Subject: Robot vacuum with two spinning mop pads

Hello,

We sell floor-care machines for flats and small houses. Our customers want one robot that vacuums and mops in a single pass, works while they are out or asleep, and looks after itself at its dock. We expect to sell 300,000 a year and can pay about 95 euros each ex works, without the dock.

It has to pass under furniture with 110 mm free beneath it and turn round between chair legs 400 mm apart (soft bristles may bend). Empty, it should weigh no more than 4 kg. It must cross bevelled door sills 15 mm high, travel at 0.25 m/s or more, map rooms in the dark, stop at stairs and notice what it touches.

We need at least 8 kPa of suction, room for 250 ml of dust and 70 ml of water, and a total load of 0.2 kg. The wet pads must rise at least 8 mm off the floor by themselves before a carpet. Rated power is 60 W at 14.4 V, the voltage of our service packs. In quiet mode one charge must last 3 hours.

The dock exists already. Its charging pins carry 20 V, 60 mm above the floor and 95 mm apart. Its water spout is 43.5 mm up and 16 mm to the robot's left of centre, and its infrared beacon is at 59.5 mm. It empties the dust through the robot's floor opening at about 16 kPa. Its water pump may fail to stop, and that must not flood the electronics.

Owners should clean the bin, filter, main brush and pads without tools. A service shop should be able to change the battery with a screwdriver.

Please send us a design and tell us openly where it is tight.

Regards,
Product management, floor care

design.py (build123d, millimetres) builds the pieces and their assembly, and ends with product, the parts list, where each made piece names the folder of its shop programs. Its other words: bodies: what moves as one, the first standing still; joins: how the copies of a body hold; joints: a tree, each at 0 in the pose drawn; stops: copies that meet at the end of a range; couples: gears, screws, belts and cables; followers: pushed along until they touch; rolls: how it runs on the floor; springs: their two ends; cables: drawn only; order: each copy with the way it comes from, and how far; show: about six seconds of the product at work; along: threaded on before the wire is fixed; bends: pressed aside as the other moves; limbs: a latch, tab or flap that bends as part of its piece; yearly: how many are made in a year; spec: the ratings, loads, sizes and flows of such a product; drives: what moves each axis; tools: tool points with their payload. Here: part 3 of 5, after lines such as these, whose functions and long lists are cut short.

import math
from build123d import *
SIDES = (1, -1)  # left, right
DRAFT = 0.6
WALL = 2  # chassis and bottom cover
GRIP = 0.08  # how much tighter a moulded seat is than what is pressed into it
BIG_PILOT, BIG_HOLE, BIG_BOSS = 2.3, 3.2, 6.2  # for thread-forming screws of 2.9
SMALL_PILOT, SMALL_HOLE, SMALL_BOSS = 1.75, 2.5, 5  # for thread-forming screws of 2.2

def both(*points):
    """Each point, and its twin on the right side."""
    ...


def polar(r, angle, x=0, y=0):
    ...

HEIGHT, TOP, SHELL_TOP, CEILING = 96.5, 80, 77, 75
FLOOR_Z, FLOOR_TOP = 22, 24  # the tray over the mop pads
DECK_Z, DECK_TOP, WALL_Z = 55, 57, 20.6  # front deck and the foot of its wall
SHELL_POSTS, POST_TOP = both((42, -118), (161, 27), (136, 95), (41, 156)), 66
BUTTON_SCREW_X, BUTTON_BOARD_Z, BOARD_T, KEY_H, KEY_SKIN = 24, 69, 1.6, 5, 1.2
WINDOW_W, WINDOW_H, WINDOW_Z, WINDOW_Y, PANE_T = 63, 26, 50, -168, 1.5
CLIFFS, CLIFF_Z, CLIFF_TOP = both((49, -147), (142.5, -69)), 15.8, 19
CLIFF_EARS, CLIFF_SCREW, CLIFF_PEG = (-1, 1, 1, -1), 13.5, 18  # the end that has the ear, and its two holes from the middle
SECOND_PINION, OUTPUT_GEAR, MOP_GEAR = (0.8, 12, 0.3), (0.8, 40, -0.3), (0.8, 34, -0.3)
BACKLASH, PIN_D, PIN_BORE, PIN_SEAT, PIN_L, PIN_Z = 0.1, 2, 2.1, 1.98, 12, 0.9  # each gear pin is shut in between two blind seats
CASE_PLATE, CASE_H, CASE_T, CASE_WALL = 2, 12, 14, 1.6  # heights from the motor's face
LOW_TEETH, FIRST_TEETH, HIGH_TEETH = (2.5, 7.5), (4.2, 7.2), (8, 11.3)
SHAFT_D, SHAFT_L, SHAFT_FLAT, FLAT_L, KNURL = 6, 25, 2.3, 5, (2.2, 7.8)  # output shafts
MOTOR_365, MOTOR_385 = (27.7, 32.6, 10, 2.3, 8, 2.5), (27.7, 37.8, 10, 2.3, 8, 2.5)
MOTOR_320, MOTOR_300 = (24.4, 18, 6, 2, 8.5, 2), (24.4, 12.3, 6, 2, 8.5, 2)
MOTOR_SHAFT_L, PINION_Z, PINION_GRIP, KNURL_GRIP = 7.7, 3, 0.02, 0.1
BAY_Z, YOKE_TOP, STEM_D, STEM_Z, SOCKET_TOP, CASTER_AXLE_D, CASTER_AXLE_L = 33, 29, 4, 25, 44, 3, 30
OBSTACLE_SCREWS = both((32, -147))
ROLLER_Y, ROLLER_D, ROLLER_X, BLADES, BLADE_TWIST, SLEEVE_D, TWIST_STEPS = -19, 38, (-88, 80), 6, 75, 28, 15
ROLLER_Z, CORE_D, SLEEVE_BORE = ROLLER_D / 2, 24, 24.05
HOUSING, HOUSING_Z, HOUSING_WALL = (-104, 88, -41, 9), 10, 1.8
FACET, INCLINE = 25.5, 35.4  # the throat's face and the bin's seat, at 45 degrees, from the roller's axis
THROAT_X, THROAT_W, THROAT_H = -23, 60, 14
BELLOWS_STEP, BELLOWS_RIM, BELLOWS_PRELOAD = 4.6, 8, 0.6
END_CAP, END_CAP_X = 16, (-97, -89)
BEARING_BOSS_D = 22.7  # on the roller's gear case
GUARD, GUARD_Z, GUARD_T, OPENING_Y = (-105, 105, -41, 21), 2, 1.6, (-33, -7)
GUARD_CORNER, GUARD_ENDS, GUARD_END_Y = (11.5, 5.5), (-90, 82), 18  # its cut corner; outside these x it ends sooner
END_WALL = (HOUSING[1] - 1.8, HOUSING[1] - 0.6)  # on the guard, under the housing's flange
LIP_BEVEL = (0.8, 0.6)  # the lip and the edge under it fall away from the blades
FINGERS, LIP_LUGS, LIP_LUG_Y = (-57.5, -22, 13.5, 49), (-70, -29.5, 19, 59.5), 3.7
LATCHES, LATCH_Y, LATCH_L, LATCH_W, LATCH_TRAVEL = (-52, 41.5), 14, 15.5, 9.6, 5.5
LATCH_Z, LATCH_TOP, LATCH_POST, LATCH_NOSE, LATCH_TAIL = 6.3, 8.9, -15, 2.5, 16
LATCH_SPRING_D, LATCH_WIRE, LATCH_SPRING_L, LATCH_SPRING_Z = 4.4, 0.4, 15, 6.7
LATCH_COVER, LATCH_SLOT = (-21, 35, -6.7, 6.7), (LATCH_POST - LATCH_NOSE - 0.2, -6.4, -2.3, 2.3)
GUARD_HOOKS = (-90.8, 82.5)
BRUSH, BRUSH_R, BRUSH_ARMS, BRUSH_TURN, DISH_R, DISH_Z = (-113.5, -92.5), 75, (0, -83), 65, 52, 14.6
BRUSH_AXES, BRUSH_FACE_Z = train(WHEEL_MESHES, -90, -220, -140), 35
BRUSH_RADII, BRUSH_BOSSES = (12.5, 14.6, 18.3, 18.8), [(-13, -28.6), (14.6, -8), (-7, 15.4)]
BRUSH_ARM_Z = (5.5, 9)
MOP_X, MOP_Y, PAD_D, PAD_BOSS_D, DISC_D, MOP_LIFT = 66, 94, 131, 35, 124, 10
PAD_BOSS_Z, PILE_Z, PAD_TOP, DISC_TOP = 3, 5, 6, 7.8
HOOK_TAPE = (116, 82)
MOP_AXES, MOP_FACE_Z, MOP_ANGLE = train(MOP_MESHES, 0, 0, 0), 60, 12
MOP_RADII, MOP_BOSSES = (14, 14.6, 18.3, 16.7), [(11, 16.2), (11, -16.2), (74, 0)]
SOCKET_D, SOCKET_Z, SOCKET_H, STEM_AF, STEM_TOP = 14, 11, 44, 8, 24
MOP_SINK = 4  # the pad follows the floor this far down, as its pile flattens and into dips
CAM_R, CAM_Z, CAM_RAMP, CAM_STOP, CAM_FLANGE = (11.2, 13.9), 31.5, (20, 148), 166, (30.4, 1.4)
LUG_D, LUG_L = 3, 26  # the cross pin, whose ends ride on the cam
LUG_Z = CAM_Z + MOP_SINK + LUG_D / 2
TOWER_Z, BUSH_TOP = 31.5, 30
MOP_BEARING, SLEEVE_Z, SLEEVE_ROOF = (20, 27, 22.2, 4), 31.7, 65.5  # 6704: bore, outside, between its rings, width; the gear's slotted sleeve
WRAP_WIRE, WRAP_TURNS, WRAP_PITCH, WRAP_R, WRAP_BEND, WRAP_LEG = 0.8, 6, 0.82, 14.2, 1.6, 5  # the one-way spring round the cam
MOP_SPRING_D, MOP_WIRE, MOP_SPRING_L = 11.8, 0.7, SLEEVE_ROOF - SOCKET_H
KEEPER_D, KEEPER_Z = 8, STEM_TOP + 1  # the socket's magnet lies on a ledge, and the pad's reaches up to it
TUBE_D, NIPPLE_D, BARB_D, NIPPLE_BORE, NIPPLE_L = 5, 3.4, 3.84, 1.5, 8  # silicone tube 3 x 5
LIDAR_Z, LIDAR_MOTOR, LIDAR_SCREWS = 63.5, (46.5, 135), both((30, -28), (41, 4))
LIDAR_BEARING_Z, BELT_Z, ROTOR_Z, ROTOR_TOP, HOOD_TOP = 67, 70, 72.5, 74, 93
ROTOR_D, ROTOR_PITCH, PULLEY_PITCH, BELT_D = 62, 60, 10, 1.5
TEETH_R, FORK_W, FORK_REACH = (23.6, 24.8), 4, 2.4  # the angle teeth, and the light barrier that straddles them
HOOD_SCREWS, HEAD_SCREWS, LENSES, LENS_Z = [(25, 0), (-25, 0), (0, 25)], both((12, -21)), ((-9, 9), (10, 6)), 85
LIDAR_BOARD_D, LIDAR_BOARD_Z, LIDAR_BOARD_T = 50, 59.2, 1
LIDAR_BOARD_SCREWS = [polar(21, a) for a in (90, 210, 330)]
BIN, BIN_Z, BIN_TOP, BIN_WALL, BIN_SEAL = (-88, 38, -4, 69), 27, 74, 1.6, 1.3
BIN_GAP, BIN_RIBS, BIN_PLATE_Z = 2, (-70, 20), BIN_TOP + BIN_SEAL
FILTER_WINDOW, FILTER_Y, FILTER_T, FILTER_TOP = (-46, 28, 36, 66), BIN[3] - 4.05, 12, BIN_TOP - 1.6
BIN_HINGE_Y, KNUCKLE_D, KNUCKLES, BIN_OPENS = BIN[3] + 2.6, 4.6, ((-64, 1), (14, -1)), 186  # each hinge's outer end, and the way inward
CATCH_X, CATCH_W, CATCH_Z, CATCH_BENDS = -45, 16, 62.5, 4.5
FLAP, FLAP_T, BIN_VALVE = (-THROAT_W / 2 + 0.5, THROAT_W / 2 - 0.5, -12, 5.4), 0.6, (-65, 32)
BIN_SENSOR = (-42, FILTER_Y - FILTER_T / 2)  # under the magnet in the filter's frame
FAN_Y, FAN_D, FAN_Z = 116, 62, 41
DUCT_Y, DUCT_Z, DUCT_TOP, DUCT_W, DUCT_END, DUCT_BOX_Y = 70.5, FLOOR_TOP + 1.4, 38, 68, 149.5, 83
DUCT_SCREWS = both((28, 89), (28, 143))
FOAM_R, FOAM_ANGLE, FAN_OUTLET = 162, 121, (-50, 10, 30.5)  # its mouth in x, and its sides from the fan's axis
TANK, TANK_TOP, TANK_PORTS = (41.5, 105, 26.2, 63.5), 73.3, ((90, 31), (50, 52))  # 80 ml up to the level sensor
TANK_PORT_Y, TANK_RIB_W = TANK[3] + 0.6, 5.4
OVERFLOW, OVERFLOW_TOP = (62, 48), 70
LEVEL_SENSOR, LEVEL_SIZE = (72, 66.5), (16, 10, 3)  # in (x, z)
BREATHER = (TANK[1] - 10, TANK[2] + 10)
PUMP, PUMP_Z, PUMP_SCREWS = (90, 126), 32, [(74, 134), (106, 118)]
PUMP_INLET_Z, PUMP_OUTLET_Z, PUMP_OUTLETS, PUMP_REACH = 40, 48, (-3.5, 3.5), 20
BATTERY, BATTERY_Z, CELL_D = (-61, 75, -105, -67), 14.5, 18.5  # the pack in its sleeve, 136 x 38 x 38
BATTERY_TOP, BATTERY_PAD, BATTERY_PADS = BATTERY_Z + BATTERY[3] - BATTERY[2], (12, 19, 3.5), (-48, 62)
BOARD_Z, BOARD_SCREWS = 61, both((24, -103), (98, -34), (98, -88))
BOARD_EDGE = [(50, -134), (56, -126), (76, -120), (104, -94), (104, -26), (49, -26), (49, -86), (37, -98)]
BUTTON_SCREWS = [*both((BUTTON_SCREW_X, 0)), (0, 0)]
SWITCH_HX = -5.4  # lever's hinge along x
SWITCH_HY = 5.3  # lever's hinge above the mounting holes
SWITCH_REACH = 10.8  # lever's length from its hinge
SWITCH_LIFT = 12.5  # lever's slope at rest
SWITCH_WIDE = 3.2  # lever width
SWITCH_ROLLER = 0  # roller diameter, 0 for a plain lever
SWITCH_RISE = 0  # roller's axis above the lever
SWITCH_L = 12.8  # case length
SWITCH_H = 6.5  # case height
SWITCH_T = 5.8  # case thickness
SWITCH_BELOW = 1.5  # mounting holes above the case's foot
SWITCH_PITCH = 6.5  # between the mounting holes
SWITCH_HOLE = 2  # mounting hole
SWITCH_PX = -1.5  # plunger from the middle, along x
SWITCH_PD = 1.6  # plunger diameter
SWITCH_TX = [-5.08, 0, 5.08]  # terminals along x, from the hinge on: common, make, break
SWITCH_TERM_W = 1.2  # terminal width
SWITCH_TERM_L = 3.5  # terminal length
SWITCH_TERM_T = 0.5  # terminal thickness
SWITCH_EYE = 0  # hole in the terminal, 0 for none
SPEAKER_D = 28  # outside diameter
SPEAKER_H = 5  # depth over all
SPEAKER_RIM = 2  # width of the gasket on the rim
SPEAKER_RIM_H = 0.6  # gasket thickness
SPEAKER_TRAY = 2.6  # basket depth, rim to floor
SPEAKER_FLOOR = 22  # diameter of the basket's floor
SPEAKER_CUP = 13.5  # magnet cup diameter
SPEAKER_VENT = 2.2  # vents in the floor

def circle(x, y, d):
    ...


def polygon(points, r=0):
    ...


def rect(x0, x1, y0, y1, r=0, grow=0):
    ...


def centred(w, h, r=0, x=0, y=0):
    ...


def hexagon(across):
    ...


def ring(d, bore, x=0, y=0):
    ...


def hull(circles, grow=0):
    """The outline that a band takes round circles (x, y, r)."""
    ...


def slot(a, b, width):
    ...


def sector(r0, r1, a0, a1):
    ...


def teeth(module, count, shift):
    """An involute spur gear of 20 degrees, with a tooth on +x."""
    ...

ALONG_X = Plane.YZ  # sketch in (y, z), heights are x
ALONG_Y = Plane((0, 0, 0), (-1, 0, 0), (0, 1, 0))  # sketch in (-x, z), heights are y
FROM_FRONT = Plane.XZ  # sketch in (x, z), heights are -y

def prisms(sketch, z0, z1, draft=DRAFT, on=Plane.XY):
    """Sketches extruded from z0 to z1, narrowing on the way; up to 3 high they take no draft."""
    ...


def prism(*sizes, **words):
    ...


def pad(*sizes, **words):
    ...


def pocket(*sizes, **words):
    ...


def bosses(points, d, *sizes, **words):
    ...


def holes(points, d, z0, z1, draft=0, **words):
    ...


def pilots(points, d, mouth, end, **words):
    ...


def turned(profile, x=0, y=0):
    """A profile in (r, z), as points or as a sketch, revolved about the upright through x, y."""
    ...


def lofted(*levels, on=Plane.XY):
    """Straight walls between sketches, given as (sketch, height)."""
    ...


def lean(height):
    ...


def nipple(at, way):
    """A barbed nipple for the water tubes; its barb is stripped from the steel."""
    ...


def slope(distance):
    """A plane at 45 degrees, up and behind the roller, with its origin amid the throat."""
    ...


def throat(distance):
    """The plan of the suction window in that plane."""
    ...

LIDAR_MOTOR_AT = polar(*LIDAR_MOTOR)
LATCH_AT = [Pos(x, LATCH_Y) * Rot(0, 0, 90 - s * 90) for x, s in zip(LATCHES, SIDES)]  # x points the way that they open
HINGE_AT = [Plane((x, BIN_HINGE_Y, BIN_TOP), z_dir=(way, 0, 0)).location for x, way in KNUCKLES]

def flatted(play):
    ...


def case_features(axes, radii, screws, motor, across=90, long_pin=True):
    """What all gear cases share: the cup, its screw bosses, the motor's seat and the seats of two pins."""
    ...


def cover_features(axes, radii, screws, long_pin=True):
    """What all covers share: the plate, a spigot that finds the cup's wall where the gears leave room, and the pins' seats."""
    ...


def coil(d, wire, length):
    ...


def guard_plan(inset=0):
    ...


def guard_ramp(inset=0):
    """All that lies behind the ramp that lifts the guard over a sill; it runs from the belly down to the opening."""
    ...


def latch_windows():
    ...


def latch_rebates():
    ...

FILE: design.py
def make_roller_guard():
    floor, (y0, y1) = GUARD_Z + GUARD_T, OPENING_Y
    outside = lofted((guard_plan(5.5), GUARD_Z), (guard_plan(0.1), GUARD_Z + 4), (guard_plan(), HOUSING_Z)) & guard_ramp()
    with BuildPart() as guard:
        add(outside)
        add(lofted((guard_plan(6), floor), (guard_plan(GUARD_T + 0.1), GUARD_Z + 4.9), (guard_plan(GUARD_T), HOUSING_Z)) & guard_ramp(GUARD_T), mode=Mode.SUBTRACT)
        # Seats for the roller's end cap, and the walls that shut the chamber behind and at the drive
        pad(rect(END_CAP_X[0] + 3, END_CAP_X[1] - 3, ROLLER_Y - 6, ROLLER_Y + 6), floor, ROLLER_Z - END_CAP / 2 - 0.05)
        pad(rect(END_CAP_X[0] - 2, END_CAP_X[0] - 0.1, ROLLER_Y - 4, ROLLER_Y + 4), floor, ROLLER_Z)
        pad(rect(GUARD[0] + 1, END_WALL[1], HOUSING[3] - 1.6, HOUSING[3] - 0.1) & guard_plan(5.6), floor, HOUSING_Z)
        boss = prism(circle(ROLLER_Y, ROLLER_Z, BEARING_BOSS_D + 0.4), ROLLER_X[1], HOUSING[1], 0, on=ALONG_X)
        add((prism(rect(*END_WALL, GUARD[2], HOUSING[3] - 0.1), floor, HOUSING_Z) & guard_ramp(0.4)) - boss)
        pocket(rect(*ROLLER_X, y0, y1, 0, 0.4), GUARD_Z, floor + 1.4)
        edge, (run, drop) = y1 + 0.4, LIP_BEVEL
        pocket(polygon([(edge, floor - drop), (edge + run, floor), (edge, floor)]), ROLLER_X[0] - 0.4, ROLLER_X[1] + 0.4, 0, on=ALONG_X)
        finger = polygon([(y0 - 4.6, 6.6), (y0 - 4.5, 5.2), (y0 - 1, GUARD_Z - 0.8), (y0 + 1.6, GUARD_Z - 0.8), (y0 + 1.6, floor - 0.6), (y0 - 1, floor - 0.6)])
        add([prism(finger, x - 4, x + 4, 0, on=ALONG_X) & prism(centred(7.1, 12, 0, x, y0), 7, 0) for x in FINGERS])
        pocket([centred(8, 4, 1, x, LIP_LUG_Y) for x in LIP_LUGS], GUARD_Z, floor)
        panel = rect(*GUARD_ENDS, y1 + 3.5, GUARD[3] + 1, 0, 0.25) - rect(*GUARD_ENDS, y1 + 3.5, GUARD[3] + 1, 0, -0.25)
        pocket(panel, GUARD_Z, GUARD_Z + 0.3)
        # Ledges on which the latches slide, the seats of their springs and the rebates for their covers
        seat, end = LATCH_TAIL + LATCH_SPRING_L, LATCH_L / 2 + LATCH_TRAVEL
        ledges = prisms([at * (rect(-LATCH_L / 2 - 1.6, end + 1.6, -5.6, 5.8) + rect(LATCH_POST, 0, -0.8, 0.8)) for at in LATCH_AT], floor - 0.5, LATCH_Z - 0.1, 0)
        seats = prisms([at * (rect(seat - 8, seat + 1.6, -3.9, 3.9) - rect(0, seat, -2.5, 2.5)) for at in LATCH_AT], floor - 0.5, LATCH_TOP)
        add([solid & outside for solid in ledges + seats])
        add(latch_windows() + latch_rebates(), mode=Mode.SUBTRACT)
        pocket([at * polygon([(end + 2.6, -1.4), (end + 4.8, 0), (end + 2.6, 1.4)]) for at in LATCH_AT], GUARD_Z, GUARD_Z + 0.3)
        # Lugs inside the housing's rear wall keep the front hooks home
        pad([rect(x - 2, x + 2, HOUSING[3] - HOUSING_WALL - 1.8, HOUSING[3] - HOUSING_WALL - 0.15) for x in GUARD_HOOKS], floor, HOUSING_Z + 1.5)
        pad([rect(x - 1.9, x + 1.9, HOUSING[3] - 3, HOUSING[3] - 0.2) for x in GUARD_HOOKS], floor, HOUSING_Z)
        inner, top = HOUSING[2] + HOUSING_WALL + 0.15, HOUSING_Z + 3.3
        for x in GUARD_HOOKS:
            add(prism(rect(x - 2, x + 2, inner, inner + 1.2), GUARD_Z + 3.4, top) & guard_ramp(0.4))
            add(prism(rect(x - 2, x + 2, inner - 1, inner + 1), GUARD_Z + 3.4, HOUSING_Z) & guard_ramp(0.4))
            pad(polygon([(inner + 1.1, top), (inner - 1.2, top), (inner - 1.2, top + 0.9), (inner + 0.3, top + 2.2), (inner + 1.1, top + 2.2)]), x - 1.9, x + 1.9, 0, on=ALONG_X)
    return guard.part


def make_guard_latch():
    """A finger in the cup slides it along x, which draws its nose off the housing's flange."""
    low, catch = GUARD_Z + 0.3, HOUSING_Z + 2.1
    tip = LATCH_POST - LATCH_NOSE
    with BuildPart() as latch:
        pad(centred(LATCH_L, LATCH_W, 0.6), LATCH_Z, low)
        pad(centred(LATCH_L, LATCH_W, 0.6) + rect(LATCH_POST + 0.1, LATCH_TAIL, -3.2, 3.2), LATCH_Z, LATCH_TOP)
        pocket(centred(LATCH_L - 3.4, LATCH_W - 2.4, 1), low, LATCH_TOP - 1.4)
        pocket([centred(0.9, 5, 0, LATCH_L / 2 + x) for x in (1.6, 3.8)], LATCH_Z, LATCH_Z + 0.4)  # grip grooves
        pad(rect(LATCH_TAIL, LATCH_TAIL + 4, -1.1, 1.1), LATCH_Z, LATCH_Z + 1.4)  # the spring sits on this
        hook = polygon([(LATCH_POST + 0.1, LATCH_TOP), (LATCH_POST + 2.6, LATCH_TOP), (LATCH_POST + 2.5, catch + 4.4), (LATCH_POST + 0.6, catch + 4.4), (tip, catch + 0.8), (tip, catch), (LATCH_POST, catch)])
        add(prism(hook, -3, 3, 0, on=FROM_FRONT) & prism(rect(tip - 1, 0, -2, 2), LATCH_TOP, catch + 5))
    return latch.part


def make_latch_cover():
    with BuildPart() as cover:
        pad(rect(*LATCH_COVER, 1) - rect(*LATCH_SLOT, 0.6), 0, 1)
    return cover.part


def make_latch_spring():
    return coil(LATCH_SPRING_D, LATCH_WIRE, LATCH_SPRING_L)


def make_guard_lip():
    floor, y, (run, drop) = GUARD_Z + GUARD_T, OPENING_Y[1], LIP_BEVEL
    edge = y + 0.35
    with BuildPart() as lip:
        pad(rect(*ROLLER_X, y + 1.5, LIP_LUG_Y + 3.2), floor, floor + 1.2)
        pad(polygon([(y + 1.5, floor + 1.2), (y - 0.35, floor - 0.15), (y - 1.6, 0.4), (y - 0.6, 0.4), (edge, floor - 1.5), (edge, floor - drop), (edge + run, floor), (y + 1.5, floor)]), *ROLLER_X, 0, on=ALONG_X)
        pad([centred(7.9, 3.9, 1, x, LIP_LUG_Y) for x in LIP_LUGS], floor, GUARD_Z)
    return lip.part


def make_bellows():
    """A collar, a thin step that gives as the roller floats, and a rim that slides on the chassis; suction presses it on."""
    window = lambda grow: rect(-THROAT_W / 2, THROAT_W / 2, -THROAT_H / 2, THROAT_H / 2, 2, grow)
    step, rim = BELLOWS_STEP + 0.8, INCLINE - WALL - FACET + BELLOWS_PRELOAD
    with BuildPart() as bellows:
        pad(window(1.8), BELLOWS_STEP, 0)
        pad(window(BELLOWS_RIM), BELLOWS_STEP, rim)
        pocket(window(BELLOWS_RIM - 1), rim, step)
        pocket(window(0.5), step, 0)
    return bellows.part


# Side brush
def make_brush_case():
    with BuildPart() as case:
        case_features(BRUSH_AXES, BRUSH_RADII, BRUSH_BOSSES, MOTOR_320)
        holes([BRUSH_AXES[3]], SHAFT_D + 0.15, 0, CASE_PLATE)
    return case.part


def make_brush_cover():
    output = [BRUSH_AXES[3]]
    with BuildPart() as cover:
        cover_features(BRUSH_AXES, BRUSH_RADII, BRUSH_BOSSES)
        pad(ring(29.6, 26.6, *output[0]), CASE_T, BRUSH_FACE_Z - DISH_Z)
        bosses(output, 8.8, CASE_H, KNURL[1] + 0.2)  # plain bush
        bosses(output, 10, CASE_T, CASE_T + 3)
        holes(output, SHAFT_D + 0.15, 0, 20)
    return cover.part


def make_felt_washer():
    with BuildPart() as washer:
        pad(ring(13, SHAFT_D), 0, 3)
    return washer.part


BRUSH_ARM, TUFT_WAY = [(7, 2), (13, -14), (6.6, -35)], -115
TUFT = [(2.4, 1.6, 7.25, -3), (3, 1.6, 7.25, 1), (4.6, 1.5, 3.2, 20), (8.5, 1.2, 0.7, BRUSH_R - 31.5)]  # wide, thick, height, from the arm's tip
TUFT_AT = Plane((*BRUSH_ARM[2], 0), x_dir=(*polar(1, TUFT_WAY + 90), 0), z_dir=(*polar(1, TUFT_WAY), 0))


def make_side_brush():
    low, top = BRUSH_ARM_Z
    seat = BRUSH_FACE_Z - SHAFT_L
    root, bend, tip = BRUSH_ARM
    sides = [[(x + s * w * math.cos(math.radians(a)), y + s * w * math.sin(math.radians(a))) for (x, y), w, a in zip(BRUSH_ARM, (2.6, 2.2, 2.8), (35, 2, -25))] for s in SIDES]
    arm = Face(Wire([*[Edge.make_three_point_arc(*p) for p in sides], Edge.make_line(sides[0][0], sides[1][0]), Edge.make_line(sides[0][2], sides[1][2])]))
    with BuildPart() as brush:
        add(turned([(3.2, low), (6.5, low), (10.5, low + 1.6), (12.8, top), (12.6, seat + FLAT_L), (11, seat + FLAT_L), (10.8, top + 0.6), (5.4, top - 0.6), (5.2, seat + FLAT_L),
                    (0, seat + FLAT_L), (0, seat - 1.4), (3.1, seat - 1.4)]))
        add([prism(Rot(0, 0, a) * arm, top, low) for a in BRUSH_ARMS])
        pocket(flatted(0.05), seat, seat + FLAT_L, 0)
        holes([(0, 0)], BIG_HOLE, low, seat)
        add([Rot(0, 0, a) * make_bristles() for a in BRUSH_ARMS], mode=Mode.SUBTRACT)
    return brush.part


def make_bristles():
    """A tuft of nylon bristles, fused at its root; it fans out and droops to the floor."""
    with BuildPart() as tuft:
        add(lofted(*[(centred(w, t, 0, 0, z), along) for w, t, z, along in TUFT], on=TUFT_AT))
        (w0, _, _, start), (w1, _, _, end) = TUFT[2:]
        gaps = [polygon([(k * w0, -start), (k * w1 - 0.25, -end - 0.1), (k * w1 + 0.25, -end - 0.1)]) for k in (-0.3, -0.1, 0.1, 0.3)]
        pocket(gaps, 0, BRUSH_ARM_Z[1], 0, on=Plane(TUFT_AT.origin, TUFT_AT.x_dir, (0, 0, 1)))  # the bristles part into strands toward their tips
    return tuft.part


# Mops
def make_mop_case():
    """Its tower carries the gear's bearing, shuts the grease in, and keeps the one-way spring and the cam down."""
    output, foot = [MOP_AXES[3]], TOWER_Z - MOP_FACE_Z
    _, outside, _, wide = MOP_BEARING
    with BuildPart() as case:
        case_features(MOP_AXES, MOP_RADII, MOP_BOSSES, MOTOR_365)
        bosses(output, 32.6, 0, foot)
        holes(output, 28.4, foot, -wide, DRAFT)
        holes(output, outside - GRIP, -wide, 0)  # ball bearing 6704
        holes(output, outside - 1.8, 0, CASE_PLATE)
    return case.part


def make_mop_cover():
    with BuildPart() as cover:
        cover_features(MOP_AXES, MOP_RADII, MOP_BOSSES)
    return cover.part


def make_mop_gear():
    """Its sleeve drives the cross pin through two greased slots, far enough from the axis for the pad to float under torque."""
    r, wide, foot, roof = MOP_BEARING[0] / 2, MOP_BEARING[3], SLEEVE_Z - MOP_FACE_Z, SLEEVE_ROOF - MOP_FACE_Z
    slot_top = LUG_Z + MOP_LIFT + LUG_D - MOP_FACE_Z
    with BuildPart() as gear:
        pad(teeth(*MOP_GEAR), *LOW_TEETH, 0)
        add(turned([(0, foot), (r - 0.35, foot), (r - 0.05, -wide - 0.3), (r + GRIP / 2, -2.9), (r + GRIP / 2, 0), (r + 0.55, 0), (r + 0.65, LOW_TEETH[0]), (0, LOW_TEETH[0])]))
        pocket(ring(21.6, 18), LOW_TEETH[1], LOW_TEETH[1] - 2.8)
        bosses([(0, 0)], 3.4, LOW_TEETH[1], CASE_H - 0.2)  # the cover takes the spring's thrust here
        holes([(0, 0)], 2, CASE_H - 0.2, CASE_H - 0.7, DRAFT)  # the gate lies in this dimple
        holes([(0, 0)], SOCKET_D + 0.8, foot, roof, DRAFT)
        pocket(centred(2 * r + 4, LUG_D + 0.7), foot, slot_top)
        pocket(polygon([(0, foot + 3), (-3, foot), (3, foot)]), -r, r, 0, on=ALONG_X)  # lead-in for the pin
    return gear.part


def make_mop_socket():
    r = SOCKET_D / 2 - 0.1
    with BuildPart() as socket:
        add(turned([(0, SOCKET_Z), (r - 0.5, SOCKET_Z), (r, SOCKET_Z + 0.5), (r, SOCKET_H - 0.5), (r - 0.5, SOCKET_H), (0, SOCKET_H)]))
        pocket(hexagon(STEM_AF + 0.15), SOCKET_Z, STEM_TOP + 0.1)
        holes([(0, 0)], 8.6, SOCKET_H, KEEPER_Z + 3, DRAFT)
        holes([(0, 0)], KEEPER_D - GRIP, KEEPER_Z + 3, KEEPER_Z)
        holes([(0, 0)], 5.6, KEEPER_Z, STEM_TOP)
        holes([(0, LUG_Z)], LUG_D - GRIP, -r - 1, r + 1, on=ALONG_X)
    return socket.part


def make_left_lift_cam():
    """Two helical ramps, each ending in a stop; the back of one stop is the low stop of the next ramp."""
    (r0, r1), rise = CAM_R, MOP_SINK + MOP_LIFT
    rung = lambda a, z: Rot(0, 0, a) * (Plane.XZ * rect(r0 - 1, r1 + 1, CAM_Z - 1, z)).outer_wire()
    ramp = Solid.make_loft([rung(CAM_RAMP[0] + (CAM_RAMP[1] - CAM_RAMP[0]) * k / 8, CAM_Z + rise * k / 8) for k in range(9)])
    steps = [ramp, prism(sector(r0 - 1, r1 + 1, CAM_RAMP[1], CAM_STOP + 3), CAM_Z - 1, CAM_Z + rise, 0), prism(sector(r0 - 1, r1 + 1, CAM_STOP, 180), CAM_Z - 1, CAM_Z + rise + LUG_D)]
    with BuildPart() as cam:
        bosses([(0, 0)], 2 * r1 + 3, FLOOR_TOP, CAM_Z, 0)
        add([Rot(0, 0, a) * step for step in steps for a in (0, 180)])
        add(turned([(r0, FLOOR_TOP), (r1, FLOOR_TOP), (r1 - 0.28, 50), (r0 + 0.28, 50)]), mode=Mode.INTERSECT)
        pad(ring(CAM_FLANGE[0], 2 * r1 - 1), FLOOR_TOP, FLOOR_TOP + CAM_FLANGE[1])
    return cam.part


def make_right_lift_cam():
    with BuildPart() as cam:
        add(make_left_lift_cam().mirror(Plane.XZ))
    return cam.part


def make_left_wrap_spring():
    """A one-way brake on the cam: in mopping it unwinds and slips at 5 N mm; in reverse it tightens and holds the cam."""
    r = WRAP_WIRE / 2
    start = WRAP_R + WRAP_BEND
    leg = Wire([Edge.make_line((start + WRAP_LEG, -WRAP_BEND, r), (start, -WRAP_BEND, r)), Edge.make_three_point_arc(*[(*polar(WRAP_BEND, a, start), r) for a in (270, 225, 180)])])
    with BuildPart() as spring:
        pad(ring(2 * (WRAP_R + r), 2 * (WRAP_R - r)), 0, WRAP_TURNS * WRAP_PITCH + WRAP_WIRE, 0)
        add(Solid.sweep(Plane(leg @ 0, z_dir=leg % 0) * circle(0, 0, WRAP_WIRE - 0.02), leg))
    return spring.part


def make_right_wrap_spring():
    with BuildPart() as spring:
        add(make_left_wrap_spring().mirror(Plane.YZ))
    return spring.part


def make_mop_spring():
    return coil(MOP_SPRING_D, MOP_WIRE, MOP_SPRING_L)


def make_mop_disc():
    r, boss, floor = DISC_D / 2, PAD_BOSS_D / 2, PAD_BOSS_Z + 1.8
    with BuildPart() as disc:
        add(turned([(0, PAD_BOSS_Z), (boss - 0.1, PAD_BOSS_Z), (boss, PAD_TOP), (r, PAD_TOP), (r - 0.1, DISC_TOP + 2), (r - 1.5, DISC_TOP + 2), (r - 1.6, DISC_TOP), (boss - 1.8, DISC_TOP), (boss - 1.9, floor), (0, floor)]))
        pocket(ring(*HOOK_TAPE), PAD_TOP, PAD_TOP + 0.5)
        pad(hexagon(STEM_AF + 2 * lean(SOCKET_Z - floor)), floor, STEM_TOP)
        pad([Rot(0, 0, 60 * k) * rect(3.5, boss - 1, -0.6, 0.6) for k in range(6)], floor, DISC_TOP + 2)
        pad([Rot(0, 0, 60 * k) * rect(boss - 1.5, r - 1, -0.6, 0.6) for k in range(6)], DISC_TOP, DISC_TOP + 2)
        pocket([sector(26, 37, 60 * k + 8, 60 * k + 52) for k in range(6)], PAD_TOP, DISC_TOP)  # water falls through onto the pad
        pad([sector(boss - 0.5, boss + 0.7, a - 8, a + 8) for a in (30, 150, 270)], PILE_Z - 1, PILE_Z)  # the cloth's eye slips over these lugs
        pocket([sector(boss, boss + 1.4, a - 9, a + 9) for a in (30, 150, 270)], PILE_Z, DISC_TOP)
        holes([(0, 0)], 4.4, PAD_BOSS_Z, KEEPER_Z - 4.5, DRAFT)
        holes([(0, 0)], 5.1, KEEPER_Z - 3, STEM_TOP)
    return disc.part


def make_hook_tape():
    with BuildPart() as tape:
        pad(ring(HOOK_TAPE[0] - 0.4, HOOK_TAPE[1] + 0.4), 0, 0.5)
    return tape.part


def make_pad_backing():
    with BuildPart() as cloth:
        pad(ring(PAD_D - 4, PAD_BOSS_D + 0.1), 0, PAD_TOP - PILE_Z)
    return cloth.part


def make_pad_pile():
    """Chenille microfibre: rows of soft fingers on a knitted ground."""
    rows = [(21 + 5.2 * k, round(2 * math.pi * (21 + 5.2 * k) / 5.6)) for k in range(9)]
    finger = lofted((hexagon(2.4), 0), (hexagon(4.2), 1.2), (hexagon(3.6), 3.6))
    fringe = Pos(PAD_D / 2 - 5, 0, 4) * Rot(0, 90, 0) * prism(hexagon(1.7), 0, 5, 0)
    with BuildPart() as pile:
        pad(ring(PAD_D - 4, PAD_BOSS_D + 1.6), 3.5, PILE_Z)
        add([Rot(0, 0, 360 * (k + 0.37 * j) / n) * Pos(r, 0) * finger for j, (r, n) in enumerate(rows) for k in range(n)] + [Rot(0, 0, 6 * k) * fringe for k in range(60)])
    return pile.part


# Lidar, built round its axis at its true height
def make_lidar_base():
    outline = lambda inset: hull([(0, 0, 34.5), (*LIDAR_MOTOR_AT, 14.5)], -inset)
    floor = LIDAR_Z + WALL
    with BuildPart() as base:
        pad(outline(0), LIDAR_Z, BELT_Z - 1.4)
        pocket(outline(1.6), BELT_Z - 1.4, floor)
        pad([slot(p, (0.83 * p[0], 0.83 * p[1]), 7) for p in LIDAR_SCREWS], LIDAR_Z, floor)
        add(turned([(0, floor), (9.8, floor), (9.7, LIDAR_BEARING_Z), (8.5 + GRIP / 2, LIDAR_BEARING_Z), (8.5 + GRIP / 2, LIDAR_BEARING_Z + 2.9), (8.45, LIDAR_BEARING_Z + 4.6), (8.1, LIDAR_BEARING_Z + 5), (0, LIDAR_BEARING_Z + 5)]))  # ball bearing 6803
        holes([(0, 0)], 13.4, LIDAR_Z, LIDAR_BEARING_Z + 5, DRAFT)  # data passes down this bore as light
        pad([sector(*TEETH_R, 24 * k, 24 * k + (6 if k == 0 else 12)) for k in range(15)], floor, floor + 3)  # teeth for the angle, one short for zero
        bosses(LIDAR_BOARD_SCREWS, 4.6, LIDAR_Z, LIDAR_BOARD_Z + LIDAR_BOARD_T)
        pilots(LIDAR_BOARD_SCREWS, SMALL_PILOT, LIDAR_BOARD_Z + LIDAR_BOARD_T, floor)
        holes(LIDAR_SCREWS, SMALL_HOLE, LIDAR_Z, floor)
        holes([LIDAR_MOTOR_AT], MOTOR_300[2] + 0.1, LIDAR_Z, floor)
        holes([polar(s * MOTOR_300[4], LIDAR_MOTOR[1] + 90, *LIDAR_MOTOR_AT) for s in SIDES], MOTOR_300[5] + 0.3, LIDAR_Z, floor)
        holes([(0, -14.4)], 3, LIDAR_Z, floor)  # the coil's leads
    return base.part


def belt_groove(pitch):
    r = pitch / 2
    return [(r + 1, BELT_Z - 1.15), (r - 0.7, BELT_Z - 0.55), (r - 0.7, BELT_Z + 0.55), (r + 1, BELT_Z + 1.15)]


def make_lidar_rotor():
    r, low, z = ROTOR_D / 2, BELT_Z - 2.2, LIDAR_BEARING_Z
    with BuildPart() as rotor:
        add(turned([(11.7, ROTOR_TOP), (11.8, z + 5), (13 - GRIP / 2, z + 5), (13 - GRIP / 2, z + 2.1), (13.05, z + 0.4), (13.4, z), (14.8, z), (14.9, ROTOR_Z), (r - 3.2, ROTOR_Z), (r - 3.1, low), (r, low), *belt_groove(ROTOR_PITCH), (r, ROTOR_TOP)]))
        holes(HOOD_SCREWS + HEAD_SCREWS, SMALL_HOLE, ROTOR_Z, ROTOR_TOP)
        holes([(0, 17)], 3, ROTOR_Z, ROTOR_TOP)  # the coil's leads
        pocket(rect(-FORK_W / 2, FORK_W / 2, -TEETH_R[1] - FORK_REACH, -TEETH_R[0] + FORK_REACH, 0, 0.25), ROTOR_Z, ROTOR_TOP)  # the head's light barrier passes this
    return rotor.part


def make_lidar_hood():
    with BuildPart() as hood:
        bosses([(0, 0)], ROTOR_D + 2, ROTOR_TOP, HOOD_TOP)
        holes([(0, 0)], ROTOR_D - 1, ROTOR_TOP, HOOD_TOP - 1.4, DRAFT)
        bosses(HOOD_SCREWS, 4.4, HOOD_TOP - 1.4, ROTOR_TOP)
        pilots(HOOD_SCREWS, SMALL_PILOT, ROTOR_TOP, ROTOR_TOP + 14)
        pocket([circle(x, LENS_Z, d) for x, d in LENSES], 34, 25, on=FROM_FRONT)
    return hood.part


def make_lidar_pulley():
    bore, r, top = MOTOR_300[3] / 2 - 0.02, PULLEY_PITCH / 2 + 1, LIDAR_Z + MOTOR_SHAFT_L + 0.9  # the motor's shaft is knurled
    with BuildPart() as pulley:
        add(turned([(bore, BELT_Z - 2.4), (r, BELT_Z - 2.4), *belt_groove(PULLEY_PITCH), (r, top), (bore, top)]))
    return pulley.part


# Dust bin, fan duct and water tank
def bin_shape(inset):
    return prism(rect(*BIN, 5, -inset), BIN_TOP, BIN_Z + inset).split(slope(INCLINE + BIN_GAP + inset))


def knuckle_bores(d, start, end):
    """Along each hinge pin, measured from its outer end."""
    return [at * prism(circle(0, 0, d), start, end, 0) for at in HINGE_AT]


def make_bin():
    x0, x1, z0, z1 = FILTER_WINDOW
    r = KNUCKLE_D / 2
    with BuildPart() as body:
        add(bin_shape(0))
        pad(centred(CATCH_W + 4, 2, 0, CATCH_X, BIN[2] + 0.2), BIN_TOP, CATCH_Z)  # the catch holds under this
        for x, way in KNUCKLES:
            pad(circle(BIN_HINGE_Y, BIN_TOP, KNUCKLE_D) + rect(BIN[3] - 1, BIN_HINGE_Y, BIN_TOP - r, BIN_TOP), x, x + 6 * way, 0, on=ALONG_X)
        add([bin_shape(BIN_WALL), *knuckle_bores(PIN_SEAT, 0, 6)], mode=Mode.SUBTRACT)
        pocket(polygon([(BIN[3] - 2.6, BIN_Z - 1), (BIN[3] + 1, BIN_Z - 1), (BIN[3] + 1, BIN_Z + 2.6)]), *BIN[:2], 0, on=ALONG_X)  # lead-in over the duct's gasket
        pocket(throat(INCLINE + BIN_GAP + 0.5), 20, BIN_TOP)
        y = FILTER_Y - FILTER_T - 0.05
        guides = [rect(x0 - 7.4, x0, y - 2.2, BIN[3] - 1) - rect(x0 - 5.1, 0, y, 80), rect(x1 + 1, BIN[1] - 1, y - 2.2, y), rect(x1 + 5.1, BIN[1] - 1, y + 5, y + 7)]
        pad(guides, BIN_Z + 1, BIN_Z + 18)  # for the filter
        pocket(rect(-x0, -x1, z0, z1, 2), BIN[3] + 1, BIN[3] - 3, on=ALONG_Y)
    return body.part


def catch_plan():
    """The window over the catch's barb."""
    return rect(CATCH_X - CATCH_W / 2 - 0.2, CATCH_X + CATCH_W / 2 + 0.2, BIN[2] - 1.05, BIN[2] + 0.1)

def make_bin_top():
    """It swings open on two pins behind; a finger under the foot of the catch in front bends it off its ledge."""
    low, top, front, r = BIN_PLATE_Z, BIN_PLATE_Z + BIN_WALL, BIN[2], KNUCKLE_D / 2
    barb, foot = CATCH_Z - 0.05, CATCH_Z - 4
    with BuildPart() as lid:
        pad(rect(*BIN, 5) + rect(CATCH_X - CATCH_W / 2 - 2, CATCH_X + CATCH_W / 2 + 2, front - 2.3, front), low, top)
        pad(rect(*BIN, 5, -3.2) - rect(*BIN, 5, -4.4), low, low - 2.5)  # it stiffens the plate and locates the gasket
        pad([centred(43, 15, 5.5, THROAT_X, y) for y in (22, 42)], low, low - 8)
        pocket([centred(40, 12, 4, THROAT_X, y) for y in (22, 42)], top, low - 6.5)  # finger grips
        bosses([BIN_VALVE], 29, low, low - 2)  # the dock draws air in here as it empties the bin through the throat
        holes([BIN_VALVE], 26, top, top - 2)
        pocket([Pos(*BIN_VALVE) * sector(3.6, 10.6, 90 * k + 8, 90 * k + 82) for k in range(4)] + [circle(*BIN_VALVE, 3)], top - 2, low - 2)
        y = FILTER_Y - FILTER_T - 0.1
        rib = polygon([(y + 0.1, low), (y, FILTER_TOP - 1), (y - 0.9, FILTER_TOP - 2.6), (y - 1.5, FILTER_TOP - 2.6), (y - 1.6, low)])
        add(prism(rib, BIN[0], BIN[1], 0, on=ALONG_X) & prism(rect(*FILTER_WINDOW[:2], 0, 80), low, 60))  # presses the filter on its gasket
        for x, way in KNUCKLES:
            span = x + 6.25 * way, x + 12 * way
            knuckle = circle(BIN_HINGE_Y, BIN_TOP, KNUCKLE_D) + polygon([(BIN_HINGE_Y + s * w, z) for s, w, z in ((1, r, BIN_TOP), (1, r + 0.02, low), (-1, r + 0.02, low), (-1, r, BIN_TOP))])
            add(prism(knuckle, *span, 0, on=ALONG_X) & prism(rect(*span, 60, 80), low, 70))
            pad(rect(*span, BIN[3] - 1, BIN_HINGE_Y + r + 0.02), low, top)
        hook = [(1.05, low), (2.3, low), (2.45, foot + 1.5), (5.6, foot + 1.5), (5.6, foot), (1.6, foot), (0, barb - 0.6), (0, barb), (0.9, barb)]
        add(prism(polygon([(front - u, z) for u, z in hook]), BIN[0], BIN[1], 0, on=ALONG_X) & prism(centred(CATCH_W, 20, 0, CATCH_X, front), low, foot))
        pocket(catch_plan(), low, top)
        add(knuckle_bores(PIN_BORE, 6.1, 12.1), mode=Mode.SUBTRACT)
    return lid.part


def make_top_gasket():
    with BuildPart() as foam:
        pad(rect(*BIN, 5) - rect(*BIN, 5, -3), 0, 2)
    return foam.part


def make_throat_flap():
    """It hangs in the throat by its upper edge and keeps the dust in; the fan bends it in, the dock out."""
    with BuildPart() as flap:
        pad(rect(*FLAP, 3.4), 0, FLAP_T)
    return flap.part


def make_inlet_gasket():
    with BuildPart() as foam:
        pad(centred(THROAT_W + 10, THROAT_H + 10, 6) - centred(THROAT_W + 1, THROAT_H + 2, 3), 0, 3)
    return foam.part


def make_duct_gasket():
    with BuildPart() as foam:
        pad(rect(*FILTER_WINDOW, 2, 3.5) - rect(*FILTER_WINDOW, 2), 0, 3)
    return foam.part


def duct_shape(inset):
    x0, x1, z0, z1 = FILTER_WINDOW
    box = prism(rect(x0 - 3.5, x1 + 7, DUCT_Y, DUCT_BOX_Y, 2.5, -inset), DUCT_Z, z1 + 4.5 - inset)
    return box + prism(rect(-DUCT_W / 2, DUCT_W / 2, DUCT_Y + 5, DUCT_END, 6, -inset), DUCT_Z, DUCT_TOP - inset)


def duct_rim(inset, step=0):
    """The corners of the duct's foot; step is how far its box stands out on the left."""
    right, left, front, back, rear = FILTER_WINDOW[0] - 3.5 + inset, DUCT_W / 2 + step - inset, DUCT_Y + inset, DUCT_BOX_Y - inset, DUCT_END - inset
    return [(right, front), (left, front), (left, rear), (inset - DUCT_W / 2, rear), (inset - DUCT_W / 2, back), (right, back)]


FLOOR_GASKET = [(duct_rim(-0.4, 1), 1), (duct_rim(2.6), 3.4)]  # outline and hole, with their corner radii


def make_floor_gasket():
    with BuildPart() as foam:
        pad(polygon(*FLOOR_GASKET[0]) - polygon(*FLOOR_GASKET[1]), 0, 2)
    return foam.part


def make_fan_duct():
    x0, x1, z0, z1 = FILTER_WINDOW
    with BuildPart() as duct:
        add(duct_shape(0))
        add(duct_shape(WALL), mode=Mode.SUBTRACT)
        holes([(0, FAN_Y)], 38, DUCT_TOP - WALL, DUCT_TOP)
        holes(DUCT_SCREWS, BIG_HOLE, DUCT_TOP - WALL, DUCT_TOP)
        pocket(rect(x0, x1, z0, z1, 2), -DUCT_Y + 1, -DUCT_Y - 3, on=FROM_FRONT)
    return duct.part


def make_fan_cradle():
    with BuildPart() as cradle:
        add(turned([(16.9, DUCT_TOP - 4), (18.6, DUCT_TOP - 4), (19.05, DUCT_TOP - 3), (19.05, DUCT_TOP), (25, DUCT_TOP), (25, FAN_Z), (16.9, FAN_Z)]))
    return cradle.part


def make_fan_pad():
    with BuildPart() as foam:
        pad(ring(34, 14), 0, 4)
    return foam.part


def make_exhaust_foam():
    with BuildPart() as foam:
        pad(centred(36, CEILING - FLOOR_TOP, 1), 0, 10, 0)
    return foam.part


def tank_bores():
    return prisms([circle(-x, z, NIPPLE_BORE + 0.1) for x, z in TANK_PORTS], TANK_PORT_Y + NIPPLE_L, TANK[3] - 3, on=ALONG_Y)


def tank_ribs(face):
    """A rib rises from each nipple to the rim; its face leans back, so that the mould parts on the nipple's axis."""
    section = lambda x, z: rect(x - TANK_RIB_W / 2 - lean(z), x + TANK_RIB_W / 2 + lean(z), TANK[3] - 1, face - lean(z))
    return [lofted((section(x, 0), z), (section(x, TANK_TOP - z), TANK_TOP)) for x, z in TANK_PORTS]


def make_tank():
    """If the dock fills on, the water leaves by the relief valve on the standpipe, and falls on a pad."""
    floor, (sensor_x, sensor_z), (w, h, t) = FLOOR_TOP + 1.5, LEVEL_SENSOR, LEVEL_SIZE
    with BuildPart() as tank:
        pad(rect(*TANK, 4), TANK_TOP, FLOOR_TOP)
        pocket(rect(*TANK, 4, -1.5), TANK_TOP, floor)
        add(tank_ribs(TANK_PORT_Y))
        pad([circle(-x, z, TANK_RIB_W) & rect(-x - 5, 5 - x, 0, z) for x, z in TANK_PORTS], TANK[3] - 1, TANK_PORT_Y, on=ALONG_Y)
        add([nipple((x, TANK_PORT_Y, z), (0, 1, 0)) for x, z in TANK_PORTS])
        add(tank_bores(), mode=Mode.SUBTRACT)
        pad(centred(w + 2.4, h + 2.4, 1.6, -sensor_x, sensor_z), TANK[3] - 1, TANK[3] + t - 0.5, on=ALONG_Y)  # the level sensor's frame
        pocket(centred(w - GRIP, h - GRIP, 0.5, -sensor_x, sensor_z), TANK[3], TANK[3] + t, 0, on=ALONG_Y)
        bosses([OVERFLOW], 8.6, floor, OVERFLOW_TOP)
        bosses([OVERFLOW], 8.4, FLOOR_TOP, FLOOR_Z)
        holes([OVERFLOW], 5 - GRIP, OVERFLOW_TOP, OVERFLOW_TOP - 3)
        holes([OVERFLOW], 5 - GRIP + 2 * lean(OVERFLOW_TOP - 3 - FLOOR_Z) - 0.6, FLOOR_Z, OVERFLOW_TOP - 3, DRAFT)
    return tank.part


def make_tank_lid():
    with BuildPart() as lid:
        pad(rect(*TANK, 4), TANK_TOP, CEILING - 0.1)
        pad(rect(*TANK, 4, -1.6) - rect(*TANK, 4, -2.7), TANK_TOP, TANK_TOP - 2)
        holes([BREATHER], 1, TANK_TOP, CEILING)
    return lid.part


# Boards
def make_main_board():
    with BuildPart() as board:
        pad(polygon(BOARD_EDGE + [(-x, y) for x, y in BOARD_EDGE[::-1]]), 0, BOARD_T)
        holes(BOARD_SCREWS, SMALL_HOLE, 0, BOARD_T)
        holes(SHELL_POSTS[:2], 12, 0, BOARD_T)
    return board.part


def make_button_board():
    with BuildPart() as board:
        pad(centred(58, 22), 0, BOARD_T)
        holes(BUTTON_SCREWS, SMALL_HOLE, 0, BOARD_T)
    return board.part


def make_lidar_board():
    with BuildPart() as board:
        pad(circle(0, 0, LIDAR_BOARD_D), 0, LIDAR_BOARD_T)
        holes(LIDAR_BOARD_SCREWS, SMALL_HOLE, 0, LIDAR_BOARD_T)
    return board.part


# Bought parts
def make_screw(d, length, head, high, pointed=True, flange=0):
    """A pan head with a cross recess, bearing on z = 0."""
    tip = [(0, -length), (0.1 * d, -length), (d / 2, 0.8 * d - length)] if pointed else [(0, -length), (d / 2 - 0.3, -length), (d / 2, 0.3 - length)]
    with BuildPart() as screw:
        add(turned([*tip, (d / 2, 0), (head / 2, 0), (head / 2, 0.5 * high), (0.33 * head, high), (0, high)]))
        if flange:
            bosses([(0, 0)], flange, 0, 0.7)
        pocket(centred(0.55 * head, 0.14 * head) + centred(0.14 * head, 0.55 * head), high, 0.5 * high)
    return screw.part


def make_ring(d, bore, high):
    with BuildPart() as part:
        pad(ring(d, bore) if bore else circle(0, 0, d), 0, high, 0)
    return part.part


def make_bearing(bore, outside, between, wide=5):
    """Inner and outer ring."""
    return make_ring(between, bore, wide), make_ring(outside, between + 0.1, wide)


def make_umbrella_valve():
    with BuildPart() as valve:
        add(turned([(0, -1.6), (3, -1.6), (12, -0.5), (12, 0), (1.54, 0), (1.54, 3), (0, 3)]))
    return valve.part


def make_clip():
    with BuildPart() as clip:
        pad(ring(7, 3.2) - polygon([(0, 1.3), (4, 1.9), (4, -1.9), (0, -1.3)]), 0, 0.6)
    return clip.part


def make_motor(sizes, encoder=False):
    d, length, boss, shaft, screws, thread = sizes
    with BuildPart() as motor:
        add(turned([(0, 1.9), (boss / 2, 1.9), (boss / 2, 0), (d / 2 - 0.8, 0), (d / 2, -0.8), (d / 2, 5.5 - length), (d / 2 - 0.5, 5.5 - length), (d / 2 - 0.5, -length), (3.5, -length), (3.5, -length - 2), (0, -length - 2)]))
        pad([centred(0.5, 2.6, 0, s * 0.33 * d) for s in SIDES], -length, -length - 2.8)
        holes([(0, 0)], shaft + 0.04, 2, -3)
        holes(both((screws, 0)), thread, 0, -3)
        if encoder:
            bosses([(0, 0)], d - 3, -length - 2, -length - 3)  # Hall board
            bosses([(0, 0)], 13, -length - 3, -length - 6)  # eight-pole magnet
        else:
            bosses([(0, 0)], d - 7, -length - 0.8, -length - 1.8)  # suppressor board, with the pads for both leads
    return motor.part


def make_motor_shaft(sizes):
    with BuildPart() as shaft:
        bosses([(0, 0)], sizes[3], -2.9, MOTOR_SHAFT_L, 0)
    return shaft.part


def make_switch_case():
    top = SWITCH_H - SWITCH_BELOW
    with BuildPart() as case:
        with Locations((0, top - SWITCH_H / 2, SWITCH_T / 2)):
            Box(SWITCH_L, SWITCH_H, SWITCH_T)
        chamfer(case.edges().filter_by(Axis.Z), 0.4)
        with Locations((-SWITCH_PITCH / 2, 0, SWITCH_T / 2), (SWITCH_PITCH / 2, 0, SWITCH_T / 2)):
            Cylinder(SWITCH_HOLE / 2, SWITCH_T, mode=Mode.SUBTRACT)
        with Locations((SWITCH_PX, top - 1.4, SWITCH_T / 2)):
            Box(SWITCH_PD + 0.9, 2.8, SWITCH_PD + 0.1, mode=Mode.SUBTRACT)  # the plunger's guide
        with Locations((SWITCH_HX, SWITCH_HY, SWITCH_T / 2)):
            Cylinder(0.65, SWITCH_WIDE + 0.2, mode=Mode.SUBTRACT)  # groove for the lever's hinge
        with BuildSketch(Plane.XY.offset(SWITCH_T - 1.2)):
            with Locations((0, top - SWITCH_H / 2)):
                Rectangle(SWITCH_L, SWITCH_H)
                Rectangle(SWITCH_L - 0.4, SWITCH_H - 0.4, mode=Mode.SUBTRACT)
        extrude(amount=0.15, mode=Mode.SUBTRACT)  # joint of case and cover
    return case.part


def make_switch_lever():
    under = (SWITCH_PX - SWITCH_HX) * math.tan(math.radians(SWITCH_LIFT)) + SWITCH_HY  # the lever's height over the plunger
    foot = SWITCH_H - SWITCH_BELOW - 1
    with BuildPart() as lever:
        with Locations(Location((SWITCH_HX, SWITCH_HY, SWITCH_T / 2), (0, 0, SWITCH_LIFT))):
            Cylinder(0.6, SWITCH_WIDE)  # rolled end, the hinge
            with Locations((SWITCH_REACH / 2, 0, 0)):
                Box(SWITCH_REACH, 0.3, SWITCH_WIDE)
            if SWITCH_ROLLER:
                with Locations((SWITCH_REACH, SWITCH_RISE / 2 + 0.3, SWITCH_WIDE / 2 - 0.15), (SWITCH_REACH, SWITCH_RISE / 2 + 0.3, 0.15 - SWITCH_WIDE / 2)):
                    Box(2, SWITCH_RISE + 0.9, 0.3)  # ears
                with Locations((SWITCH_REACH, SWITCH_RISE, 0)):
                    Cylinder(SWITCH_ROLLER / 2, SWITCH_WIDE - 0.6)
                    Cylinder(0.6, SWITCH_WIDE + 0.4)
        with Locations(Location((SWITCH_PX, (under - 0.1 + foot) / 2, SWITCH_T / 2), (90, 0, 0))):
            Cylinder(SWITCH_PD / 2, under - 0.1 - foot)  # the plunger, which follows the lever
    return lever.part


def make_switch_terminals():
    with BuildPart() as tabs:
        with Locations(*[(x, -SWITCH_BELOW - SWITCH_TERM_L / 2, SWITCH_T / 2) for x in SWITCH_TX]):
            Box(SWITCH_TERM_T, SWITCH_TERM_L, SWITCH_TERM_W)
        if SWITCH_EYE:
            with Locations(*[Location((x, -SWITCH_BELOW - SWITCH_TERM_L + 2.2, SWITCH_T / 2), (0, 90, 0)) for x in SWITCH_TX]):
                Cylinder(SWITCH_EYE / 2, 2, mode=Mode.SUBTRACT)
    return tabs.part


def make_belt():
    with BuildPart() as belt:
        middle = hull([(0, 0, ROTOR_PITCH / 2), (*LIDAR_MOTOR_AT, PULLEY_PITCH / 2)]).outer_wire()
        add(Solid.sweep(Plane(middle @ 0, z_dir=middle % 0) * circle(0, 0, BELT_D), middle))
    return belt.part


def make_optical_head():
    with BuildPart() as head:
        pad(rect(-17, 17, -24, 8, 3), ROTOR_TOP, HOOD_TOP - 2.5, 0)
        pad(rect(-14, 14, 8, 12), ROTOR_TOP, ROTOR_TOP + 5, 0)
        pad([circle(x, LENS_Z, d - 1) for x, d in LENSES], 24, 26.5, on=FROM_FRONT)
        holes(HEAD_SCREWS, SMALL_PILOT, ROTOR_TOP, ROTOR_TOP + 6)
        inner, outer = TEETH_R
        pad(rect(-FORK_W / 2, FORK_W / 2, -outer - FORK_REACH, FORK_REACH - inner), LIDAR_Z + WALL + 0.7, ROTOR_TOP + 2, 0)  # the angle's light barrier
        pocket(rect(-FORK_W, FORK_W, -outer - 0.6, 0.7 - inner), LIDAR_Z, BELT_Z - 0.6, 0)
    return head.part


def make_fan():
    mouth, front, rear = FAN_OUTLET
    with BuildPart() as fan:
        pad(circle(0, 0, FAN_D) + rect(mouth, 0, front, rear), FAN_Z, FAN_Z + 20, 0)
        pocket(circle(0, 0, FAN_D - 3) + rect(mouth, 0, front + 1.5, rear - 1.5), FAN_Z + 1.5, FAN_Z + 18.5, 0)
        bosses([(0, 0)], 34, DUCT_TOP - 4, FAN_Z, 0)
        holes([(0, 0)], 30, DUCT_TOP - 4, FAN_Z + 1.5)
        bosses([(0, 0)], 48, FAN_Z + 20, FAN_Z + 22)  # driver board
        bosses([(0, 0)], 36, FAN_Z + 22, CEILING - 3, 0)
        holes([(0, 0)], 3.1, FAN_Z + 18, FAN_Z + 28)
    return fan.part


def make_impeller():
    with BuildPart() as impeller:
        bosses([(0, 0)], 50, FAN_Z + 15.5, FAN_Z + 17)
        pad([Rot(0, 0, 40 * k) * Pos(13, 0) * Rot(0, 0, 50) * rect(0, 14, -0.5, 0.5) for k in range(9)], FAN_Z + 3, FAN_Z + 15.5, 0)
        bosses([(0, 0)], 3, FAN_Z + 17, FAN_Z + 27.9, 0)
    return impeller.part


def make_pump():
    ears = [(x - PUMP[0], y - PUMP[1]) for x, y in PUMP_SCREWS]
    with BuildPart() as pump:
        bosses([(0, 0)], 26, PUMP_Z - 4, PUMP_OUTLET_Z + 3, 0)
        bosses([(0, 0)], 20, PUMP_OUTLET_Z + 3, PUMP_Z + 40, 0)
        pad(slot(*ears, 8), PUMP_Z, PUMP_Z + 2)
        holes(ears, BIG_HOLE, PUMP_Z, PUMP_Z + 2)
        add([nipple((NIPPLE_L - PUMP_REACH, y, PUMP_OUTLET_Z), (-1, 0, 0)) for y in PUMP_OUTLETS] + [nipple((0, NIPPLE_L - PUMP_REACH, PUMP_INLET_Z), (0, -1, 0))])
    return pump.part


def make_battery():
    """Eight 18650 cells in a sleeve, with their protection board."""
    x0, x1, y0, y1 = BATTERY
    with BuildPart() as pack:
        pad(rect(y0, y1, BATTERY_Z, BATTERY_TOP, CELL_D / 2), x0, x1, 0, on=ALONG_X)
    return pack.part


def make_battery_pad():
    w, d, t = BATTERY_PAD
    with BuildPart() as foam:
        pad(centred(w, d, 1), 0, t, 0)
    return foam.part


def make_filter():
    x0, x1, z0, z1 = FILTER_WINDOW
    pleats = [(x0 + k * (x1 - x0) / 30, 2 + 8 * (k % 2)) for k in range(31)]
    with BuildPart() as cartridge:
        pad(rect(x0 - 5, x1 + 5, BIN_Z + BIN_WALL, FILTER_TOP) - rect(x0, x1, z0, z1), 0, FILTER_T, 0, on=FROM_FRONT)
        holes([(BIN_SENSOR[0], -FILTER_T / 2)], 5.1, BIN_Z + BIN_WALL, BIN_Z + BIN_WALL + 3.1)
        pad(polygon([(x, -y - 0.8) for x, y in pleats] + [(x, -y + 0.8) for x, y in pleats[::-1]]), z0, z1, 0)
    return cartridge.part


def make_cliff_sensor():
    with BuildPart() as sensor:
        pad(centred(20, 7, 0.5), CLIFF_Z, CLIFF_TOP, 0)
        pad(slot((7, 0), (CLIFF_PEG - 1, 0), 5.4), CLIFF_TOP, WALL_Z)  # its ear
        holes([(CLIFF_SCREW, 0)], SMALL_HOLE, CLIFF_TOP, WALL_Z)
        holes([(CLIFF_PEG, 0)], 1.6, CLIFF_TOP, WALL_Z)
        pad(centred(17.6, 5.2, 1), CLIFF_Z - 1.6, CLIFF_Z)
        pocket([centred(7, 3.6, 0.5, s * 4.3) for s in SIDES], CLIFF_Z - 1.6, CLIFF_Z - 0.4)
        bosses(both((4.3, 0)), 2.8, CLIFF_Z - 1.4, CLIFF_Z - 0.4)
    return sensor.part


def make_obstacle_module():
    with BuildPart() as module:
        pad(rect(-27, 27, -157, -142, 2), BAY_Z + WALL, WINDOW_Z + 11, 0)
        pad(slot(*OBSTACLE_SCREWS, 8), BAY_Z + WALL, BAY_Z + WALL + 2)
        holes(OBSTACLE_SCREWS, BIG_HOLE, BAY_Z, WINDOW_Z)
        pad([circle(x, WINDOW_Z, d) for x, d in ((-19, 7), (0, 11), (19, 7))], 157, 158.4, on=FROM_FRONT)
    return module.part


def make_box(w, d, h):
    with BuildPart() as box:
        pad(centred(w, d, 0.5), 0, h, 0)
    return box.part


def make_speaker_basket():
    a, b, g = SPEAKER_D / 2 - SPEAKER_RIM - 0.8, SPEAKER_FLOOR / 2, -SPEAKER_RIM_H
    with BuildPart() as basket:
        with BuildSketch(Plane.XZ):  # 0.5 mm sheet, pressed to a tray with a flat rim
            with BuildLine():
                Polyline((0, -SPEAKER_TRAY), (b, -SPEAKER_TRAY), (a, g), (SPEAKER_D / 2, g), (SPEAKER_D / 2, g - 0.5), (a + 0.5, g - 0.5), (b + 0.4, -SPEAKER_TRAY - 0.5), (0, -SPEAKER_TRAY - 0.5), close=True)
            make_face()
        revolve(axis=Axis.Z)
        with PolarLocations((SPEAKER_CUP + SPEAKER_FLOOR) / 4, 6):
            Cylinder(SPEAKER_VENT / 2, 100, mode=Mode.SUBTRACT)
        with Locations((0, 0, -SPEAKER_H)):
            Cylinder(SPEAKER_CUP / 2, SPEAKER_H - SPEAKER_TRAY, align=(Align.CENTER, Align.CENTER, Align.MIN))  # the magnet in its cup
        fillet(basket.edges().group_by(Axis.Z)[0], 0.5)
    return basket.part


def make_speaker_cone():
    a, g, c = SPEAKER_D / 2 - SPEAKER_RIM, -SPEAKER_RIM_H, SPEAKER_CUP * 0.36
    roll, low = 0.07 * SPEAKER_D, -SPEAKER_TRAY + 0.6
    with BuildPart() as cone:
        with BuildSketch(Plane.XZ):  # rim, roll, cone and dome: one curve drawn twice, 0.25 mm apart
            with BuildLine():
                for up in (0, 0.25):
                    Line((a - 0.02, g + up), (a - 0.8, g + up))
                    ThreePointArc((a - 0.8, g + up), (a - 0.8 - roll / 2, g + up + 0.1 * roll), (a - 0.8 - roll, g + up))
                    Line((a - 0.8 - roll, g + up), (c, low + up))
                    ThreePointArc((c, low + up), (c / 2, low + up + 0.19 * c), (0, low + up + 0.25 * c))
                Line((a - 0.02, g), (a - 0.02, g + 0.25))
                Line((0, low + 0.25 * c), (0, low + 0.25 * c + 0.25))
            make_face()
        revolve(axis=Axis.Z)
    return cone.part


def make_speaker_gasket():
    with BuildPart() as gasket:
        Cylinder(SPEAKER_D / 2, SPEAKER_RIM_H, align=(Align.CENTER, Align.CENTER, Align.MAX))
        Cylinder(SPEAKER_D / 2 - SPEAKER_RIM, SPEAKER_RIM_H, align=(Align.CENTER, Align.CENTER, Align.MAX), mode=Mode.SUBTRACT)
    return gasket.part


def make_speaker_terminals():
    wide = (SPEAKER_FLOOR - SPEAKER_CUP) / 2 - 0.6
    with BuildPart() as terminals:
        with Locations((0, -(SPEAKER_FLOOR + SPEAKER_CUP) / 4, -SPEAKER_TRAY - 0.5)):
            Box(SPEAKER_CUP * 0.38, wide, 0.6, align=(Align.CENTER, Align.CENTER, Align.MAX))
        with Locations((-SPEAKER_CUP * 0.1, -(SPEAKER_FLOOR + SPEAKER_CUP) / 4, -SPEAKER_TRAY - 1.1), (SPEAKER_CUP * 0.1, -(SPEAKER_FLOOR + SPEAKER_CUP) / 4, -SPEAKER_TRAY - 1.1)):
            Cylinder(min(wide, SPEAKER_CUP * 0.2) * 0.4, 0.2, align=(Align.CENTER, Align.CENTER, Align.MAX))  # solder
    return terminals.part
